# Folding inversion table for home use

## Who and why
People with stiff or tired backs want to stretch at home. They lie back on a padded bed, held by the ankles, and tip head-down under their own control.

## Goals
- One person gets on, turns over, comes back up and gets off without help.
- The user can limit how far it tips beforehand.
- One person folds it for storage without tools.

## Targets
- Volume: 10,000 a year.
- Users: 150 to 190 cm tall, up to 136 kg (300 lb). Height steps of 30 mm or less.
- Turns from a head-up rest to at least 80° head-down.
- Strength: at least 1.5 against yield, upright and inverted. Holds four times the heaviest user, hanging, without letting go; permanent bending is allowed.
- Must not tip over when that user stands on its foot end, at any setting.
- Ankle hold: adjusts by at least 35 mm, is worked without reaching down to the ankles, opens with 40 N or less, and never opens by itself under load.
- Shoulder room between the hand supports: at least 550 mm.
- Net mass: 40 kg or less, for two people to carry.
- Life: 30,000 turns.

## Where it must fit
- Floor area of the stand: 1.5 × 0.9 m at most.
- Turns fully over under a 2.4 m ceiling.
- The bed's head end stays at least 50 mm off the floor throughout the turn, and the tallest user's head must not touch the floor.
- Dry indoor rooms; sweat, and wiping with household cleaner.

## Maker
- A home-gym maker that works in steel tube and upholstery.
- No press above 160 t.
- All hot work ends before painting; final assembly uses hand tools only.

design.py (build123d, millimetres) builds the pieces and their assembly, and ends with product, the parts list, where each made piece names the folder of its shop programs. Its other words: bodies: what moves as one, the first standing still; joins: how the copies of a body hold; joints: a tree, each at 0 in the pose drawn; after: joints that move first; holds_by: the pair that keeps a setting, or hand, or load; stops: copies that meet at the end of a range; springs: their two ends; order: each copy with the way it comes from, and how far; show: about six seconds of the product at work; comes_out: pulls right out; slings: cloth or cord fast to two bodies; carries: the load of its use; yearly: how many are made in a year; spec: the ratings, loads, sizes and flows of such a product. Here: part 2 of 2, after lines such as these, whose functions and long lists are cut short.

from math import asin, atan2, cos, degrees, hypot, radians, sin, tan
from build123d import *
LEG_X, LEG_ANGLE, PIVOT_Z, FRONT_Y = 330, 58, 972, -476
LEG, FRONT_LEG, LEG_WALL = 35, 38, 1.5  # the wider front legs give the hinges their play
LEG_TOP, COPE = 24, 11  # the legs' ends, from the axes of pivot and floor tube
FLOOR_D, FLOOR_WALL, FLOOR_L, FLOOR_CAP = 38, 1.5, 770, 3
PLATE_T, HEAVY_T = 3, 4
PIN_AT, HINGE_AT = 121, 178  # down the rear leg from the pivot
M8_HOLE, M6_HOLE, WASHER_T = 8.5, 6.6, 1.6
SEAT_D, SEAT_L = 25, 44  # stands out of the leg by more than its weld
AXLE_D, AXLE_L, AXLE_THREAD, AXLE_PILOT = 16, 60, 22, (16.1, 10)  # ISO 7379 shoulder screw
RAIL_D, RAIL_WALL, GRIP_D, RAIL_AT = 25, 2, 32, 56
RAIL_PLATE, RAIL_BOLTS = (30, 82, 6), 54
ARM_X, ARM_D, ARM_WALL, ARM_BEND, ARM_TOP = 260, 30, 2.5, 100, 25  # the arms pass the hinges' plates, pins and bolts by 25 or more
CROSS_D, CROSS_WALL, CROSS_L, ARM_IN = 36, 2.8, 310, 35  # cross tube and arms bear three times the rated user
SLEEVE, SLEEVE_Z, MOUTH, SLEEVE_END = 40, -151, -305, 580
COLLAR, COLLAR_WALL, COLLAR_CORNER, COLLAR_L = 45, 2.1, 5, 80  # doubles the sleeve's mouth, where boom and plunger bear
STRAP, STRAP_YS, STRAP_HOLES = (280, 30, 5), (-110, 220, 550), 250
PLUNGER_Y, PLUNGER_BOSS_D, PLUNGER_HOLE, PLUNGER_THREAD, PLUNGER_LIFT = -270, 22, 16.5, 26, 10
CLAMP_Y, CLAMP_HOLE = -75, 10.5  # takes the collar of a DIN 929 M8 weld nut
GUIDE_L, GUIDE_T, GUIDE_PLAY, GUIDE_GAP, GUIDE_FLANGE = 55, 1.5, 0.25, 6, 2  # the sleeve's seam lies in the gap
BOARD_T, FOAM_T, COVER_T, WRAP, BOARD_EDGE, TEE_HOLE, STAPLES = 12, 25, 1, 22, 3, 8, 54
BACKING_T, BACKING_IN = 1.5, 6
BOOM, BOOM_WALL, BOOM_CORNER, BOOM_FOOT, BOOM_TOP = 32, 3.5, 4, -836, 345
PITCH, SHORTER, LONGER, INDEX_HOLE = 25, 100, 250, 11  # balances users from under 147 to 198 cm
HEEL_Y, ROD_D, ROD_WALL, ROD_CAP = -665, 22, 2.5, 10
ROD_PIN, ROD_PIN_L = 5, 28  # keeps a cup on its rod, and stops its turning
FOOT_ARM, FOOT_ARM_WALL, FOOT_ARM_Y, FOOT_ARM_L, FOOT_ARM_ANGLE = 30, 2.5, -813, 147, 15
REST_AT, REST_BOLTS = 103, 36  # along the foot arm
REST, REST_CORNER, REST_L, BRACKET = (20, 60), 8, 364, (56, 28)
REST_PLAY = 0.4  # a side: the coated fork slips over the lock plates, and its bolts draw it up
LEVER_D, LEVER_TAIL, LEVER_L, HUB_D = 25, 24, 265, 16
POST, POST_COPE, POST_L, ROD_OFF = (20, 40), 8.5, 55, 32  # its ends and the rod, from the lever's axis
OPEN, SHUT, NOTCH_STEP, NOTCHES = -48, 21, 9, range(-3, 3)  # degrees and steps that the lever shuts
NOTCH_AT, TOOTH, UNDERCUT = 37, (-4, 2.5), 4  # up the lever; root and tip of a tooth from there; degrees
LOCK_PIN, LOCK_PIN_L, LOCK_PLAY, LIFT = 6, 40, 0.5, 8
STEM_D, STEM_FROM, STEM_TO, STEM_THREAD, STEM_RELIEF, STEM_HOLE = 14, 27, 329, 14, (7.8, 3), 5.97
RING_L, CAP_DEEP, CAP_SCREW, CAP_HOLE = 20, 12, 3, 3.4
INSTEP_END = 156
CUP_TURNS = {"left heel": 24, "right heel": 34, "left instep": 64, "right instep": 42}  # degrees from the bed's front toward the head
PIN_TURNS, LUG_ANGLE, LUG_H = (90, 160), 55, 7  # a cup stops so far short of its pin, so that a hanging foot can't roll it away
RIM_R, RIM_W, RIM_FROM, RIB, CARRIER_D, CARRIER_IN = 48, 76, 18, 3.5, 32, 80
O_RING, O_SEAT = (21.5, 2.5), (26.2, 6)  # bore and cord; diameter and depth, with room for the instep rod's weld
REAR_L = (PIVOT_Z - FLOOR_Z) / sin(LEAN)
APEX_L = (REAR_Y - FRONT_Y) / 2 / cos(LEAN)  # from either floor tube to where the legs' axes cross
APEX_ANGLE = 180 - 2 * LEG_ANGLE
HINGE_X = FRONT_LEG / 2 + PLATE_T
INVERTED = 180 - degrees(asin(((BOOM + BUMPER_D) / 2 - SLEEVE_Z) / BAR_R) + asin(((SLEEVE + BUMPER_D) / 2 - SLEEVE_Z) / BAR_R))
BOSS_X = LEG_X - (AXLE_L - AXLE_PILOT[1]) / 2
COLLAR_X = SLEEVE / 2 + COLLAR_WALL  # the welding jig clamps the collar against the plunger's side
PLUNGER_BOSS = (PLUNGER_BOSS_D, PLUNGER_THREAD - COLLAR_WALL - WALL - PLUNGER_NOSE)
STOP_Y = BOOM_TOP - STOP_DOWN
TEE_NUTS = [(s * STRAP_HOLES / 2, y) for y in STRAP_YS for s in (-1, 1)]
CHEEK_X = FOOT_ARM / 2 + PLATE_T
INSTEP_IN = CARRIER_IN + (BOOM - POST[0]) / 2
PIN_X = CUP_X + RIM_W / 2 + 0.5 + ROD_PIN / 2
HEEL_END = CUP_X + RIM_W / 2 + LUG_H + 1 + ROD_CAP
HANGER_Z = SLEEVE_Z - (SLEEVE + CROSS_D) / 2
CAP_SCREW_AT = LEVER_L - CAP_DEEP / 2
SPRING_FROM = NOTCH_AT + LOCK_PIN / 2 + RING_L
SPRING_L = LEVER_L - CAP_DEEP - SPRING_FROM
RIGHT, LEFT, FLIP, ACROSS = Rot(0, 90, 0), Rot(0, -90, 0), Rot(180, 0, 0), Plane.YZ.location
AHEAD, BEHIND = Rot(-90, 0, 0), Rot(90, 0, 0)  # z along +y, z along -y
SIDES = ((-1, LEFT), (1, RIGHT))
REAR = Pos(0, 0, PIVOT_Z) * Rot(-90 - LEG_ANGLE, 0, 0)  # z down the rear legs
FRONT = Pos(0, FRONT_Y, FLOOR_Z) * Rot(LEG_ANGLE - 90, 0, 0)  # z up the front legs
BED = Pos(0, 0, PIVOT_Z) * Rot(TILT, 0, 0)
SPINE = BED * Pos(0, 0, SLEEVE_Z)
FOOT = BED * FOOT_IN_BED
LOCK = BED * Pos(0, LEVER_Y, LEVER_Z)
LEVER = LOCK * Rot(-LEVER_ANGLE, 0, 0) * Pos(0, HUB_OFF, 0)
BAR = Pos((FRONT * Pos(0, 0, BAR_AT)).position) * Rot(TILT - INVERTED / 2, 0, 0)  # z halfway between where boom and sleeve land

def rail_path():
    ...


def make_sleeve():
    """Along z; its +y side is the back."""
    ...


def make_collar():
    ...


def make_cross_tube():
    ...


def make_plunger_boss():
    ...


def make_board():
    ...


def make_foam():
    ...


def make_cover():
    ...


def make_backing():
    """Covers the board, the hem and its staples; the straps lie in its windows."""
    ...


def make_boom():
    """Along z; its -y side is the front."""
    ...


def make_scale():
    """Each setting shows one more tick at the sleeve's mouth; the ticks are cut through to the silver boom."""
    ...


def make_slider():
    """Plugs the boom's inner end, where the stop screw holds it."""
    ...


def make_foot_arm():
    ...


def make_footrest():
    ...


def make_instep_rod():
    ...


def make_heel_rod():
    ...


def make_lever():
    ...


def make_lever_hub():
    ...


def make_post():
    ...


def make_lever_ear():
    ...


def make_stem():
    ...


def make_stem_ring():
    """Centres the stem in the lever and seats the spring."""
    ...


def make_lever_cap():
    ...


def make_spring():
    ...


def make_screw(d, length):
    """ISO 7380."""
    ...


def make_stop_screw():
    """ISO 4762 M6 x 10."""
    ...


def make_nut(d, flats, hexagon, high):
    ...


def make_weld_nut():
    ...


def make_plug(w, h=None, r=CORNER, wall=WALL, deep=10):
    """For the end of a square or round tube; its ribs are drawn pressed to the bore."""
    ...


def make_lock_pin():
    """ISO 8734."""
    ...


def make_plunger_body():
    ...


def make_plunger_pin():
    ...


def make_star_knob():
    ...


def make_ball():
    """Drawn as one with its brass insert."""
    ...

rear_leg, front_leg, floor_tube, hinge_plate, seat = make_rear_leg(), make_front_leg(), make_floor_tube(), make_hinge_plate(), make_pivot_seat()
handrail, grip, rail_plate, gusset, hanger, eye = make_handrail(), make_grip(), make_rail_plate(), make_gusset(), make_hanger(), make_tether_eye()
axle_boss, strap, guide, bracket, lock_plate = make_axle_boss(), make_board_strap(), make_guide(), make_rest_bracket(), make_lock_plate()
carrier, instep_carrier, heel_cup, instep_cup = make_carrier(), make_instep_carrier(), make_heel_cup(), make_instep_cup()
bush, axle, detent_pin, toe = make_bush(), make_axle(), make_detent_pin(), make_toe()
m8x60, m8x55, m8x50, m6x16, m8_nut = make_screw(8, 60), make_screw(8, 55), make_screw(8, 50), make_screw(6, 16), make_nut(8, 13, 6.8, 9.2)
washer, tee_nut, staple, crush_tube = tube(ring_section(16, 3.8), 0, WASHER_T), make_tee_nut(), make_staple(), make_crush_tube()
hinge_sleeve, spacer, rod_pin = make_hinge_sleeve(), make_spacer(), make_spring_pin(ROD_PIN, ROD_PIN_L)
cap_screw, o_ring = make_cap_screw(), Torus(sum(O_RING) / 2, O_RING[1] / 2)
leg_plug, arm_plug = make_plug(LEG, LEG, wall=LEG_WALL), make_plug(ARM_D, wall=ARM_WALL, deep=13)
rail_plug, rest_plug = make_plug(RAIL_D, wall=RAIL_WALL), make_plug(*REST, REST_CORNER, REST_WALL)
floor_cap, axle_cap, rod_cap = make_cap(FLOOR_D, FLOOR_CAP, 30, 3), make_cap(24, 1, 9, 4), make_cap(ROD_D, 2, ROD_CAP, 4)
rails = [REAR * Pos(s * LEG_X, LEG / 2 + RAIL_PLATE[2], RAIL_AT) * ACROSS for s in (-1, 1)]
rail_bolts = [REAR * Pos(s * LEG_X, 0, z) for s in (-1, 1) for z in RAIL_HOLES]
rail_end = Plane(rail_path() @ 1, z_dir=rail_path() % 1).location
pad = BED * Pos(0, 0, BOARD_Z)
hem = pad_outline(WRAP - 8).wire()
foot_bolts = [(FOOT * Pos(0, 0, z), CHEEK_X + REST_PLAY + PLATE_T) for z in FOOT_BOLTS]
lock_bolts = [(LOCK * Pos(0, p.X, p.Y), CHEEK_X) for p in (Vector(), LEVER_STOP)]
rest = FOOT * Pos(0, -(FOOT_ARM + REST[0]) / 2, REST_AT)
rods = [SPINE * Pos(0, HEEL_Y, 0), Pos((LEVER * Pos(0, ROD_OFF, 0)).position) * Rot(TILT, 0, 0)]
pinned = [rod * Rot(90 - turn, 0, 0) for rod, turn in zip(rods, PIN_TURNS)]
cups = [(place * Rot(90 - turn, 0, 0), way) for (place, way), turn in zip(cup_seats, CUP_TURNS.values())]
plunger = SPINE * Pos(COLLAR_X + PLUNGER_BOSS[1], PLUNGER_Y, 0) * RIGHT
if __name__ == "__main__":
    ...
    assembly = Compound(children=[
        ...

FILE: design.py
        *[REAR * Pos(s * (LEG_X + HINGE_X), 0, PIN_AT) * way * detent_pin for s, way in SIDES],  # Detent pin
        *[REAR * Pos(s * LEG_X, 0, -LEG_TOP) * FLIP * leg_plug for s in (-1, 1)],  # Leg plug
        *[REAR * Pos(s * LEG_X, 0, 0) * RIGHT * seat for s in (-1, 1)],  # Pivot seat

        *[REAR * Pos(s * LEG_X + k * SEAT_L / 2, 0, 0) * way * bush for s in (-1, 1) for k, way in SIDES],  # Bush
        *[BED * Pos(s * (BOSS_X - AXLE_PILOT[1]), 0, 0) * way * axle for s, way in SIDES],  # Axle
        *[BED * Pos(s * (2 * LEG_X - BOSS_X + 10), 0, 0) * way * axle_cap for s, way in SIDES],  # Axle cap
        *[REAR * Pos(s * LEG_X, LEG / 2, RAIL_AT) * AHEAD * rail_plate for s in (-1, 1)],  # Rail plate
        *[place * handrail for place in rails],  # Handrail
        *[place * grip for place in rails],  # Grip
        *[place * rail_end * rail_plug for place in rails],  # Rail plug
        *[place * AHEAD * crush_tube for place in rail_bolts],  # Crush tube
        *[place * Pos(0, LEG / 2 + RAIL_PLATE[2], 0) * AHEAD * m8x55 for place in rail_bolts],  # Rail bolt
        *[place * Pos(0, -LEG / 2, 0) * BEHIND * washer for place in rail_bolts],  # Rail washer
        *[place * Pos(0, -LEG / 2 - WASHER_T, 0) * BEHIND * m8_nut for place in rail_bolts],  # Rail nut
        SPINE * AHEAD * make_sleeve(),  # Sleeve-1
        SPINE * Pos(COLLAR_X - COLLAR / 2, 0, 0) * AHEAD * make_collar(),  # Collar-1
        SPINE * Pos(0, SLEEVE_END, 0) * AHEAD * make_plug(SLEEVE, SLEEVE),  # Sleeve plug-1
        BED * Pos(0, 0, HANGER_Z) * RIGHT * make_cross_tube(),  # Cross tube-1
        *[BED * Rot(0, 0, angle) * hanger for angle in (180, 0)],  # Hanger
        *[BED * Pos(x, 0, HANGER_Z) * ACROSS * gusset for x in (-SLEEVE / 2 - HEAVY_T, SLEEVE / 2)],  # Gusset
        *[BED * Pos(s * ARM_X, 0, ARM_TOP) * arm_plug for s in (-1, 1)],  # Arm plug
        *[BED * Pos(s * BOSS_X, 0, 0) * way * axle_boss for s, way in SIDES],  # Axle boss
        *[pad * Pos(0, y, -STRAP[2]) * strap for y in STRAP_YS],  # Board strap
        *[SPINE * Pos(0, MOUTH, 0) * AHEAD * Rot(0, 0, angle) * guide for angle in (180, 0)],  # Guide
        plunger * make_plunger_boss(),  # Plunger boss-1
        plunger * make_plunger_body(),  # Plunger body-1
        plunger * make_plunger_pin(),  # Plunger pin-1
        SPINE * Pos(0, CLAMP_Y, -SLEEVE / 2) * FLIP * make_weld_nut(),  # Weld nut-1
        SPINE * Pos(0, CLAMP_Y, -BOOM / 2 - 20) * FLIP * make_star_knob(),  # Clamp knob-1
        pad * make_board(),  # Board-1
        pad * make_foam(),  # Foam-1
        pad * make_cover(),  # Cover-1
        pad * Pos(0, 0, -COVER_T - BACKING_T) * make_backing(),  # Backing-1
        *[pad * Plane(hem @ (k / STAPLES), x_dir=hem % (k / STAPLES), z_dir=(0, 0, -1)).offset(COVER_T).location * staple for k in range(STAPLES)],  # Staple
        *[pad * Pos(x, y, BOARD_T) * tee_nut for x, y in TEE_NUTS],  # Tee nut
        *[pad * Pos(x, y, -STRAP[2]) * FLIP * m6x16 for x, y in TEE_NUTS],  # Board screw
        SPINE * AHEAD * make_boom(),  # Boom-1
        SPINE * Pos(0, BOOM_FOOT, 0) * BEHIND * make_plug(BOOM, BOOM, BOOM_CORNER, BOOM_WALL),  # Boom plug-1
        SPINE * Pos(0, MOUTH - GUIDE_FLANGE - 2, BOOM / 2) * make_scale(),  # Scale-1
        SPINE * Pos(0, BOOM_TOP, 0) * AHEAD * make_slider(),  # Slider-1
        SPINE * Pos(-BOOM / 2, STOP_Y, 0) * LEFT * make_stop_screw(),  # Stop screw-1
        FOOT * make_foot_arm(),  # Foot arm-1
        FOOT * Pos(0, 0, FOOT_ARM_L) * make_plug(FOOT_ARM, FOOT_ARM, wall=FOOT_ARM_WALL),  # Foot arm plug-1
        rest * ACROSS * make_footrest(),  # Footrest-1
        *[rest * Pos(s * REST_L / 2, 0, 0) * way * Rot(0, 0, 90) * rest_plug for s, way in SIDES],  # Footrest plug
        *[FOOT * Pos(x, 0, REST_AT) * ACROSS * bracket for x in (-CHEEK_X - REST_PLAY - PLATE_T, CHEEK_X + REST_PLAY)],  # Footrest bracket
        *[LOCK * Pos(x, 0, 0) * ACROSS * lock_plate for x in (-CHEEK_X, FOOT_ARM / 2)],  # Lock plate
        *[place * RIGHT * spacer for place, _ in foot_bolts + lock_bolts],  # Spacer
        *[place * Pos(x, 0, 0) * RIGHT * m8x55 for place, x in foot_bolts],  # Foot bolt
        *[place * Pos(x, 0, 0) * RIGHT * m8x50 for place, x in lock_bolts],  # Lock bolt
        *[place * Pos(-x, 0, 0) * LEFT * m8_nut for place, x in foot_bolts + lock_bolts],  # Foot nut
        rods[0] * RIGHT * make_heel_rod(),  # Heel rod-1
        rods[0] * Pos(0, 0, BOOM / 2) * make_screw(6, 40),  # Rod screw-1
        rods[0] * Pos(0, 0, -BOOM / 2) * FLIP * make_nut(6, 10, 5.2, 7),  # Rod nut-1
        LEVER * make_lever(),  # Lever-1
        LEVER * BEHIND * make_lever_ear(),  # Lever ear-1
        LOCK * RIGHT * make_lever_hub(),  # Lever hub-1
        LEVER * AHEAD * make_post(),  # Post-1
        LEVER * Pos(0, POST_L, 0) * AHEAD * make_plug(*POST),  # Post plug-1
        pinned[1] * RIGHT * make_instep_rod(),  # Instep rod-1
        LEVER * make_stem(),  # Stem-1
        LEVER * Pos(LOCK_PIN_L / 2, 0, NOTCH_AT) * LEFT * make_lock_pin(),  # Lock pin-1
        LEVER * Pos(0, 0, SPRING_FROM - RING_L) * make_stem_ring(),  # Stem ring-1
        LEVER * Pos(0, 0, SPRING_FROM) * make_spring(),  # Spring-1
        LEVER * Pos(0, 0, LEVER_L) * make_lever_cap(),  # Lever cap-1
        *[LEVER * Pos(s * LEVER_D / 2, 0, CAP_SCREW_AT) * way * cap_screw for s, way in SIDES],  # Cap screw
        LEVER * Pos(0, 0, STEM_TO) * make_ball(),  # Ball knob-1
        *[place * way * carrier for place, way in cups[:2]],  # Carrier
        *[place * way * instep_carrier for place, way in cups[2:]],  # Instep carrier
        *[place * way * Pos(0, 0, O_SEAT[1] - O_RING[1] / 2 - reach) * o_ring for (place, way), reach in zip(cups, 2 * [CARRIER_IN] + 2 * [INSTEP_IN])],  # Friction ring
        *[place * way * heel_cup for place, way in cups[:2]],  # Heel cup
        *[place * RIGHT * instep_cup for place, _ in cups[2:]],  # Instep cup
        *[rod * Pos(s * PIN_X, ROD_PIN_L - ROD_D / 2, 0) * AHEAD * rod_pin for rod in pinned for s in (-1, 1)],  # Rod pin
        *[rod * Pos(s * x, 0, 0) * way * rod_cap for rod, x in zip(rods, (HEEL_END, INSTEP_END)) for s, way in SIDES],  # Rod cap
    ])


def made(folder, material="mild steel S235", finish="black paint", **more):
    return {"folder": folder, "material": material, "finish": finish, **more}


def plastic(name, grams, **more):
    return {"bought": name, "material": "polyethylene", "finish": "black plastic", "grams": grams, **more}

def steel(name, grams, finish="zinc steel", **more):
    return {"bought": name, "material": "steel", "finish": finish, "grams": grams, **more}


def thread(male, d, pitch, start, end):
    return [{"male": male, "d": d, "pitch": pitch, "from": [0, 0, start], "to": [0, 0, end]}]


def copies(name, *numbers):
    return [f"{name}-{n}" for n in numbers]


def point(place, x=0, y=0, z=0):
    return list((place * Pos(x, y, z)).position)


def way(place, x=0, y=0, z=0):
    return list((place * Pos(x, y, z)).position - place.position)


def put(names, direction=None, travel=60, **more):
    return {"put": [names] if isinstance(names, str) else names, **({"from": direction, "travel": travel} if direction else {}), **more}


def both(name, travel=60, first=1):
    """A left and a right copy, each from its own side."""
    return [put(f"{name}-{first}", [-1, 0, 0], travel), put(f"{name}-{first + 1}", [1, 0, 0], travel)]


X, MINUS_X, MINUS_Y = [1, 0, 0], [-1, 0, 0], [0, -1, 0]
HEADWARD, FOOTWARD, OUT, BACK = way(BED, y=1), way(BED, y=-1), way(BED, z=1), way(BED, z=-1)
UP_LEVER = way(LEVER, z=1)

HINGE_OFF = (HINGE_AT - REAR_L + APEX_L) * sin(radians(APEX_ANGLE))
FOLDED = APEX_ANGLE + degrees(asin((HINGE_OFF - (FRONT_LEG + FLOOR_D) / 2) / (REAR_L - HINGE_AT)))
CUP_ENDS = [[PIN_TURNS[k // 2] + end - turn for end in (LUG_ANGLE - 360, -LUG_ANGLE)] for k, turn in enumerate(CUP_TURNS.values())]
HEEL, INSTEP = point(SPINE, y=HEEL_Y), point(LEVER, y=ROD_OFF)
RAIL_END = way(REAR * ACROSS, *(rail_path() % 1))
POP_PIN = "pop pin for gym equipment, M16x1.5, pin 10, travel 10, spring 15 to 30 N, 6 kN"  # four times the user and the boom's weight: 5,420 N
USER = 1335  # newtons: rated for 136 kg
S355 = "structural steel S355"
SILVER, YELLOW = "#c9ccd0 paint", "#e6d400 plastic"
CUPS = [*copies("Heel cup", 1, 2), *copies("Instep cup", 1, 2)]
CARRIERS = [*copies("Carrier", 1, 2), *copies("Instep carrier", 1, 2)]
ALL_STAPLES = copies("Staple", *range(1, STAPLES + 1))

product = {
    "name": "Folding inversion table",
    "yearly": 10000,
    "pieces": {  # axles, ball knob, plunger body, stop screw, cap screws and board screws go in with threadlocker
        "Rear leg": made("rear_leg"), "Front leg": made("front_leg"), "Floor tube": made("floor_tube"), "Crossbar": made("crossbar", S355),
        "Toe": made("toe"),
        "Hinge plate": made("hinge_plate"), "Pivot seat": made("pivot_seat"), "Rail plate": made("rail_plate"), "Handrail": made("handrail", S355),
        "Crush tube": made("crush_tube", finish="zinc steel"), "Hinge sleeve": made("hinge_sleeve", finish="zinc steel"),
        "Spacer": made("spacer", finish="zinc steel"), "Bush": made("bush", "acetal (POM)", "black plastic"),
        "Bumper": made("bumper", "rubber", "black rubber"), "Tether eye": made("tether_eye"),
        "Sleeve": made("sleeve"), "Collar": made("collar"),
        "Hanger": made("hanger", S355), "Cross tube": made("cross_tube", S355), "Gusset": made("gusset"), "Board strap": made("board_strap"),
        "Axle boss": made("axle_boss", S355, threads=thread(False, 12, 1.75, -AXLE_PILOT[1], -AXLE_PILOT[1] - AXLE_THREAD)),
        "Plunger boss": made("plunger_boss", threads=thread(False, 16, 1.5, 0, -PLUNGER_BOSS[1])),
        "Guide": made("guide", "acetal (POM)", "black plastic"), "Slider": made("slider", "acetal (POM)", "black plastic"),
        "Board": made("board", "plywood", "plywood"), "Foam": made("foam", "foam", "#e8e0c0 plastic"),
        "Cover": made("cover", "fabric", "#858a84 plastic", flexible=True),  # vinyl-coated knit from the roll
        "Backing": made("backing", "felt", "black rubber"),  # polyester nonwoven
        "Boom": made("boom", S355, SILVER, threads=[{"male": False, "d": 6, "pitch": 1, "from": [-BOOM / 2, 0, STOP_Y], "to": [BOOM_WALL - BOOM / 2, 0, STOP_Y]}]),
        "Foot arm": made("foot_arm", S355, SILVER), "Scale": made("scale", "ABS", "black plastic"),
        "Footrest": made("footrest"), "Footrest bracket": made("rest_bracket"),
        "Heel rod": made("heel_rod", S355, "blackened steel"), "Instep rod": made("instep_rod", S355),
        "Lock plate": made("lock_plate", "steel C45", "blackened steel"),
        "Lever": made("lever", S355), "Lever ear": made("lever_ear"), "Lever hub": made("lever_hub", S355), "Post": made("post"),
        "Stem": made("stem", "free-cutting steel 11SMnPb30", "zinc steel",
                     threads=thread(True, 10, 1.5, STEM_TO + STEM_RELIEF[1], STEM_TO + STEM_THREAD)),
        "Stem ring": made("stem_ring", "acetal (POM)", "black plastic"), "Lever cap": made("lever_cap", "acetal (POM)", "black plastic"),
        "Spring": made("spring", "spring steel", "blackened steel"),
        "Carrier": made("carrier", "PA6-GF30", "black plastic"), "Instep carrier": made("instep_carrier", "PA6-GF30", "black plastic"),
        "Heel cup": made("heel_cup", "foam", YELLOW), "Instep cup": made("instep_cup", "foam", YELLOW),  # integral-skin PU of 300 kg/m3
        "Grip": {"bought": "foam grip tube 32 x 25", "material": "foam", "finish": "black rubber", "grams": 45},
        "Tether": {"bought": "lashing strap 25 x 1600, polyester webbing with cam buckle, 5 kN in a loop", "material": "fabric", "finish": "black plastic", "grams": 80},
        "Floor band": {"bought": "hook-and-loop strap 38 x 300", "material": "fabric", "finish": "black rubber", "grams": 8},  # ties the folded frames together
        "Floor cap": plastic("tube end plug or cap, cap over tube dia. 38", 22, material="rubber"),
        "Rod cap": plastic("tube end plug or cap, cap over tube dia. 22", 5, material="rubber"),
        "Axle cap": plastic("screw head cap dia. 24", 3, material="rubber"),
        "Leg plug": plastic("tube end plug or cap, plug for tube 35 x 35 x 1.5", 6),
        "Sleeve plug": plastic("tube end plug or cap, plug for tube 40 x 40 x 2", 8),
        "Boom plug": plastic("tube end plug or cap, plug for tube 32 x 32 x 3.5", 5),
        "Foot arm plug": plastic("tube end plug or cap, plug for tube 30 x 30 x 2.5", 5),
        "Post plug": plastic("tube end plug or cap, plug for tube 40 x 20 x 2", 4),
        "Footrest plug": plastic("tube end plug or cap, plug for oval tube 60 x 20 x 3", 7),
        "Arm plug": plastic("tube end plug or cap, plug for tube dia. 30 x 2.5", 3),
        "Rail plug": plastic("tube end plug or cap, plug for tube dia. 25 x 2", 2),
        "Ball knob": plastic("ball knob with brass insert 32 mm, M10, black", 31, material="brass insert in phenolic plastic", threads=thread(False, 10, 1.5, 0, 15)),
        "Clamp knob": plastic("star knob 40, M8x20 stud, DIN 6336", 30, material="steel stud in pa6", threads=thread(True, 8, 1.25, 0, -20)),
        "Axle": steel("shoulder screw 16 x 60, M12, ISO 7379, 12.9", 140, "blackened steel", threads=thread(True, 12, 1.75, -4, -18)),  # tightened to 60 N m
        "Detent pin": steel("ring pin with sprung ball, 8 mm, grip 45, stainless, 30 kN double shear", 26, "blackened steel", material="stainless steel 304"),
        "Plunger body": steel(POP_PIN, 38, threads=thread(True, 16, 1.5, -1, -PLUNGER_THREAD)),
        "Plunger pin": steel(POP_PIN, 38, "black plastic"),  # a hardened pin under a plastic knob, in one finish
        "Weld nut": steel("weld nut DIN 929 M8", 6, "black paint", threads=thread(False, 8, 1.25, 0, 6.5)),
        "Lock pin": steel("hardened dowel pin 6 m6 x 40, steel, ISO 8734", 9, "steel"),
        "Rod pin": steel("slotted spring pin ISO 8752 5 x 28, heavy duty", 2.7, "blackened steel", material="spring steel"),
        "Friction ring": {"bought": "ORING 21.5x2.5", "finish": "black rubber"},
        "Tee nut": steel("tee nut M6 x 9, four prongs, steel", 3.8, threads=thread(False, 6, 1, -7.7, 1.3)),
        "Staple": steel("staple 80/10, crown 12.8 x leg 10, upholstery", 0.15),
        **{name: {"bought": size, "finish": "zinc steel"} for size, names in {
            "ISO7380 M8x60": ("Hinge bolt",), "ISO7380 M8x55": ("Rail bolt", "Foot bolt"), "ISO7380 M8x50": ("Lock bolt",),
            "ISO4762 M6x10": ("Stop screw",), "ISO7045 M3x4": ("Cap screw",),
            "ISO7380 M6x40": ("Rod screw",), "ISO7380 M6x16": ("Board screw",), "ISO7089 M8": ("Rail washer", "Hinge washer"),
            "ISO7040 M8": ("Hinge nut", "Rail nut", "Foot nut"), "ISO7040 M6": ("Rod nut",)}.items() for name in names},
    },
    "bodies": {
        "rear frame": copies("Rear leg", 1, 2),
        "front frame": [*copies("Front leg", 1, 2), "Floor tube-1", *copies("Floor cap", 1, 2, 5, 6), "Crossbar-1", *copies("Hinge plate", 1, 2, 3, 4),
                        *copies("Hinge sleeve", 1, 2), *copies("Hinge bolt", 1, 2), *copies("Hinge nut", 1, 2), *copies("Hinge washer", 1, 2, 3, 4),
                        *copies("Toe", 1, 2), "Floor band-1", "Bumper-1", "Tether eye-1"],
        "left pin": ["Detent pin-1"], "right pin": ["Detent pin-2"],
        "bed": ["Cross tube-1", "Sleeve-1", "Collar-1", "Sleeve plug-1", "Plunger boss-1", "Plunger body-1", "Weld nut-1", "Board-1", "Foam-1", "Cover-1",
                "Backing-1", "Tether eye-2", "Tether-1",
                *[c for name in ("Hanger", "Gusset", "Arm plug", "Axle boss", "Axle", "Axle cap", "Guide") for c in copies(name, 1, 2)],
                *copies("Board strap", 1, 2, 3), *copies("Tee nut", *range(1, 7)), *copies("Board screw", *range(1, 7)), *ALL_STAPLES],
        "plunger": ["Plunger pin-1"], "clamp knob": ["Clamp knob-1"],
        "boom": ["Boom-1", "Boom plug-1", "Scale-1", "Slider-1", "Stop screw-1", "Foot arm-1", "Foot arm plug-1", "Footrest-1", "Heel rod-1", "Rod screw-1", "Rod nut-1",
                 *[c for name in ("Footrest plug", "Footrest bracket", "Lock plate", "Foot bolt", "Lock bolt", "Rod pin", "Rod cap") for c in copies(name, 1, 2)],
                 *[c for name in ("Spacer", "Foot nut") for c in copies(name, 1, 2, 3, 4)]],
        "lever": ["Lever-1", "Lever ear-1", "Lever hub-1", "Post-1", "Post plug-1", "Instep rod-1", "Lever cap-1", "Spring-1", *copies("Cap screw", 1, 2),
                  *[c for name in ("Rod pin", "Rod cap") for c in copies(name, 3, 4)]],
        "stem": ["Stem-1", "Lock pin-1", "Stem ring-1", "Ball knob-1"],
        **{f"{name} cup": [CARRIERS[k - 1], f"Friction ring-{k}", CUPS[k - 1]] for k, name in enumerate(CUP_TURNS, 1)},
    },
    "joins": [  # all welds are MIG
        *[[f"{a}-{k}", f"{b}-{k}", how] for k in (1, 2) for a, b, how in (
            ("Pivot seat", "Rear leg", "weld"), ("Handrail", "Rail plate", "weld"), ("Axle boss", "Hanger", "weld"),
            ("Leg plug", "Rear leg", "press"), ("Axle cap", "Axle", "press"), ("Arm plug", "Hanger", "press"),
            ("Rail plug", "Handrail", "press"), ("Grip", "Handrail", "press"))],
        *[[f"{a}-{k}", b, how] for k in (1, 2) for a, b, how in (
            ("Rear leg", "Floor tube-2", "weld"), ("Front leg", "Floor tube-1", "weld"), ("Front leg", "Crossbar-1", "weld"), ("Toe", "Floor tube-1", "weld"),
            ("Gusset", "Sleeve-1", "weld"), ("Gusset", "Cross tube-1", "weld"), ("Hanger", "Cross tube-1", "weld"),
            ("Footrest bracket", "Footrest-1", "weld"), ("Footrest plug", "Footrest-1", "press"))],
        *[[f"{a}-{k}", f"{b}-{(k + 1) // 2}", how] for k in (1, 2, 3, 4) for a, b, how in (
            ("Hinge plate", "Front leg", "weld"), ("Floor cap", "Floor tube", "press"), ("Bush", "Pivot seat", "press"))],
        *[[f"Floor cap-{k + 4}", f"Toe-{k}", "press"] for k in (1, 2)],
        *[[cup, CARRIERS[k - 1], "glue"] for k, cup in enumerate(CUPS, 1)],
        *[[f"Friction ring-{k}", CARRIERS[k - 1], "press"] for k in (1, 2, 3, 4)],
        *[[f"{name}-{k}", "Heel rod-1" if k < 3 else "Instep rod-1", "press"] for name in ("Rod pin", "Rod cap") for k in (1, 2, 3, 4)],
        *[[c, "Sleeve-1", "weld"] for c in (*copies("Board strap", 1, 2, 3), "Collar-1", "Weld nut-1", "Tether eye-2")], ["Plunger boss-1", "Collar-1", "weld"],
        *[[c, "Board-1", "press"] for c in copies("Tee nut", *range(1, 7))],  # driven in, and held by their prongs
        ["Tether eye-1", "Crossbar-1", "weld"], ["Bumper-1", "Crossbar-1", "glue"], ["Floor band-1", "Floor tube-1", "tie"],
        *[["Tether-1", c, "tie"] for c in copies("Tether eye", 1, 2)],
        ["Foot arm-1", "Boom-1", "weld"], ["Lever ear-1", "Lever-1", "weld"], ["Lever hub-1", "Lever ear-1", "weld"],
        ["Post-1", "Lever-1", "weld"], ["Instep rod-1", "Post-1", "weld"],
        ["Sleeve plug-1", "Sleeve-1", "press"], ["Boom plug-1", "Boom-1", "press"], ["Foot arm plug-1", "Foot arm-1", "press"], ["Post plug-1", "Post-1", "press"],
        ["Lock pin-1", "Stem-1", "press"], ["Foam-1", "Board-1", "glue"], ["Backing-1", "Cover-1", "glue"], ["Scale-1", "Boom-1", "glue"],
    ],
    "joints": [
        {"name": "invert", "type": "hinge", "on": "rear frame", "moves": "bed", "at": point(BED), "axis": MINUS_X, "range": [0, INVERTED],
         "holds_by": "hand"},  # the user's arms shift the balance; it swings as far as the tether is let out
        {"name": "plunger", "type": "slide", "on": "bed", "moves": "plunger", "at": point(SPINE, y=PLUNGER_Y), "axis": X, "range": [0, PLUNGER_LIFT]},
        {"name": "clamp", "type": "screw", "on": "bed", "moves": "clamp knob", "at": point(SPINE, y=CLAMP_Y), "axis": BACK, "pitch": 1.25, "range": [0, 9 * 360],
         "comes_out": True},
        {"name": "height", "type": "slide", "on": "bed", "moves": "boom", "at": point(SPINE, y=MOUTH), "axis": FOOTWARD, "range": [-SHORTER, LONGER],
         "after": {"clamp": 360, "plunger": PLUNGER_LIFT}, "holds_by": ["Plunger pin-1", "Boom-1"]},
        {"name": "ankle lock", "type": "hinge", "on": "boom", "moves": "lever", "at": point(LOCK), "axis": MINUS_X, "range": [OPEN, SHUT],
         "after": {"release": LIFT}, "holds_by": ["Lock pin-1", "Lock plate-2"]},
        {"name": "release", "type": "slide", "on": "lever", "moves": "stem", "at": point(LEVER, z=NOTCH_AT), "axis": UP_LEVER, "range": [0, LIFT]},
        *[{"name": f"{name} cup", "type": "hinge", "on": "boom" if k < 3 else "lever", "moves": f"{name} cup", "at": HEEL if k < 3 else INSTEP, "axis": MINUS_X,
           "range": CUP_ENDS[k - 1], "holds_by": [f"Friction ring-{k}", "Heel rod-1" if k < 3 else "Instep rod-1"]} for k, name in enumerate(CUP_TURNS, 1)],
        *[{"name": f"{name} pin", "type": "slide", "on": "rear frame", "moves": f"{name} pin", "at": point(REAR, s * LEG_X, 0, PIN_AT), "axis": [s, 0, 0],
           "range": [0, 60], "comes_out": True} for s, name in ((-1, "left"), (1, "right"))],
        {"name": "fold", "type": "hinge", "on": "rear frame", "moves": "front frame", "at": point(REAR, z=HINGE_AT), "axis": X, "range": [0, FOLDED],
         "after": {"left pin": 60, "right pin": 60}, "holds_by": ["Detent pin-2", "Hinge plate-4"]},  # the table is tipped 25 degrees forward on its toes, and the rear frame swings in
    ],
    "stops": [
        {"joint": "invert", "at": 0, "between": ["Boom-1", "Bumper-1"]},
        {"joint": "invert", "at": INVERTED, "between": ["Sleeve-1", "Bumper-1"]},
        *[{"joint": "height", "at": end, "between": ["Stop screw-1", "Sleeve-1"]} for end in (-SHORTER, LONGER)],
        *[{"joint": "ankle lock", "at": end, "between": ["Lever ear-1", "Spacer-4"]} for end in (OPEN, SHUT)],
        *[{"joint": f"{name} cup", "at": end, "between": [CARRIERS[k - 1], f"Rod pin-{k}"]} for k, name in enumerate(CUP_TURNS, 1) for end in CUP_ENDS[k - 1]],
        {"joint": "release", "at": 0, "between": ["Lock pin-1", "Lever-1"]},
        {"joint": "release", "at": LIFT, "between": ["Lock pin-1", "Lever-1"]},
        {"joint": "left pin", "at": 0, "between": ["Detent pin-1", "Hinge plate-1"]},
        {"joint": "right pin", "at": 0, "between": ["Detent pin-2", "Hinge plate-4"]},
        {"joint": "fold", "at": 0, "between": ["Front leg-2", "Rear leg-2"]},
        {"joint": "fold", "at": FOLDED, "between": ["Front leg-2", "Floor tube-2"]},
    ],
    "slings": [["Tether-1", "bed", "front frame"]],
    "springs": [{"copy": "Spring-1", "from": ["stem", point(LEVER, z=SPRING_FROM)], "to": ["lever", point(LEVER, z=SPRING_FROM + SPRING_L)]}],
    "order": [
        put("Floor tube-2"), put(copies("Rear leg", 1, 2), way(REAR, z=-1)), *both("Pivot seat"),
        *both("Bush", 20), *both("Bush", 20, 3), put(copies("Leg plug", 1, 2), way(REAR, z=-1)), *both("Floor cap", first=3),
        {"group": "front frame", "steps": [
            put("Floor tube-1"), put(copies("Front leg", 1, 2), way(FRONT, z=1)), put("Crossbar-1", way(FRONT, y=-1)),
            *both("Hinge plate"), *both("Hinge plate", first=3), put("Tether eye-1", way(BAR, z=1), 30), put(copies("Toe", 1, 2), MINUS_Y),
            *both("Floor cap"), put(copies("Floor cap", 5, 6), MINUS_Y), put("Bumper-1", way(BAR, z=-1), 40), put("Floor band-1", in_place="wound")]},
        put("@front frame", way(REAR, y=1), 100), *both("Hinge sleeve"), *both("Detent pin"),
        put(copies("Hinge washer", 1, 4), MINUS_X, 20), put(copies("Hinge washer", 2, 3), X, 20),
        *both("Hinge bolt", 70), put("Hinge nut-1", X, 20), put("Hinge nut-2", MINUS_X, 20),
        {"group": "bed frame", "steps": [
            put("Cross tube-1"), put("Sleeve-1", OUT), *both("Gusset", CROSS_L / 2), *both("Hanger"), *both("Axle boss", 70),
            put(copies("Board strap", 1, 2, 3), OUT), put("Collar-1", FOOTWARD, 90), put("Plunger boss-1", X), put("Weld nut-1", BACK),
            put("Tether eye-2", BACK), put(copies("Arm plug", 1, 2), OUT)]},
        put("@bed frame", OUT, 300), *both("Axle", 90), *both("Axle cap"),
        {"group": "pad", "steps": [
            put("Board-1"), put(copies("Tee nut", *range(1, 7)), OUT), put("Foam-1", OUT), put("Cover-1", OUT), put(ALL_STAPLES, BACK, 20),
            put("Backing-1", BACK)]},
        put("@pad", OUT), put(copies("Board screw", *range(1, 7)), BACK, 25),
        {"group": "lever", "steps": [
            put("Lever-1"), put("Lever ear-1", way(LEVER, y=-1)), put("Lever hub-1", X), put("Post-1", way(LEVER, y=1)), put("Instep rod-1", X, 200),
            put("Post plug-1", way(LEVER, y=1), 20),
            put("Stem-1", UP_LEVER, 250), put("Lock pin-1", X), put("Stem ring-1", UP_LEVER, 320), put("Spring-1", UP_LEVER, 300),
            put("Lever cap-1", UP_LEVER, 110), *both("Cap screw", 10), put("Ball knob-1", UP_LEVER)]},
        {"group": "footrest", "steps": [put("Footrest-1"), put(copies("Footrest bracket", 1, 2), way(FOOT, y=1)), *both("Footrest plug")]},
        *[{"group": f"cup {k}", "steps": [put(CARRIERS[k - 1]), put(CUPS[k - 1], way(BED * Rot(-turn, 0, 0), z=1)),
                                          put(f"Friction ring-{k}", X if k % 2 else MINUS_X, 10)]} for k, turn in enumerate(CUP_TURNS.values(), 1)],
        {"group": "boom", "steps": [
            put("Boom-1"), put("Foot arm-1", OUT), put("Foot arm plug-1", way(FOOT, z=1)), put("Scale-1", OUT),
            put("Boom plug-1", FOOTWARD), put("Slider-1", HEADWARD),
            put("Heel rod-1", X, 200), put("Rod screw-1", OUT), put("Rod nut-1", BACK),  # a cross bolt: its lock nut is only run up snug
            put(copies("Spacer", 1, 2), X), put("Lock plate-1", MINUS_X), put("@lever", X, 200), put(copies("Spacer", 3, 4), X),
            put("Lock plate-2", X, 180), put("@footrest", way(FOOT, y=-1)),
            put([*copies("Foot bolt", 1, 2), *copies("Lock bolt", 1, 2)], X), put(copies("Foot nut", 1, 2, 3, 4), MINUS_X, 25),
            put(["@cup 1", "@cup 3"], MINUS_X, 160), put(["@cup 2", "@cup 4"], X, 160),
            *[put(copies("Rod pin", k, k + 1), way(BED * Rot(-turn, 0, 0), z=1), 30) for k, turn in zip((1, 3), PIN_TURNS)],
            *both("Rod cap"), *both("Rod cap", first=3)]},
        put("@boom", FOOTWARD, 685), put("Stop screw-1", MINUS_X, 20), put("Sleeve plug-1", HEADWARD),
        *[put(f"Guide-{k}", path=[way(BED, y=-60), way(BED, z=z)]) for k, z in ((1, 40), (2, -40))],
        put(["Plunger body-1", "Plunger pin-1"], X), put("Clamp knob-1", BACK, 30),
        *[{"group": f"rail {k}", "steps": [
            put(f"Rail plate-{k}"), put(f"Handrail-{k}", way(REAR, y=1)), put(f"Grip-{k}", along=f"Handrail-{k}"), put(f"Rail plug-{k}", RAIL_END)]} for k in (1, 2)],
        put(copies("Crush tube", 1, 2, 3, 4), way(REAR, y=1)), put("@rail 1", MINUS_X), put("@rail 2", X), put(copies("Rail bolt", 1, 2, 3, 4), way(REAR, y=1)),
        *[put(copies(name, k, k + 1), path=[way(REAR, y=-25), [s * 60, 0, 0]]) for name in ("Rail washer", "Rail nut") for k, s in ((1, -1), (3, 1))],
        put("Tether-1", in_place="threaded"),
    ],
    "show": [
        {"move": {"release": LIFT, "left instep cup": CUP_ENDS[2][0], "right instep cup": CUP_ENDS[3][0]}, "seconds": 0.6},
        {"move": {"ankle lock": OPEN}, "seconds": 0.5},
        {"move": {"ankle lock": NOTCH_STEP}, "seconds": 0.7},
        {"move": {"release": 0}, "seconds": 0.3},
        {"move": {"invert": INVERTED}, "seconds": 2.2},
        {"move": {"invert": 0}, "seconds": 2},
    ],
    "carries": [{"on": ["Cover-1"], "newtons": USER},  # the user leans on the bed to get on and off
                {"on": ["Footrest-1"], "newtons": USER}],  # a whole weight, at any setting of the boom
    "spec": {"size": [780, 1410, 1590], "grams": 33500, "loads": [
        *[{"on": carrier, "newtons": USER / 2, "way": HEADWARD} for carrier in CARRIERS[2:]],  # hanging by the insteps
        {"on": "Handrail-2", "newtons": 400, "way": [0, 0, -1], "at": point(REAR * Pos(LEG_X, LEG / 2 + RAIL_PLATE[2], RAIL_AT) * ACROSS, *(rail_path() @ 1))}]},
}
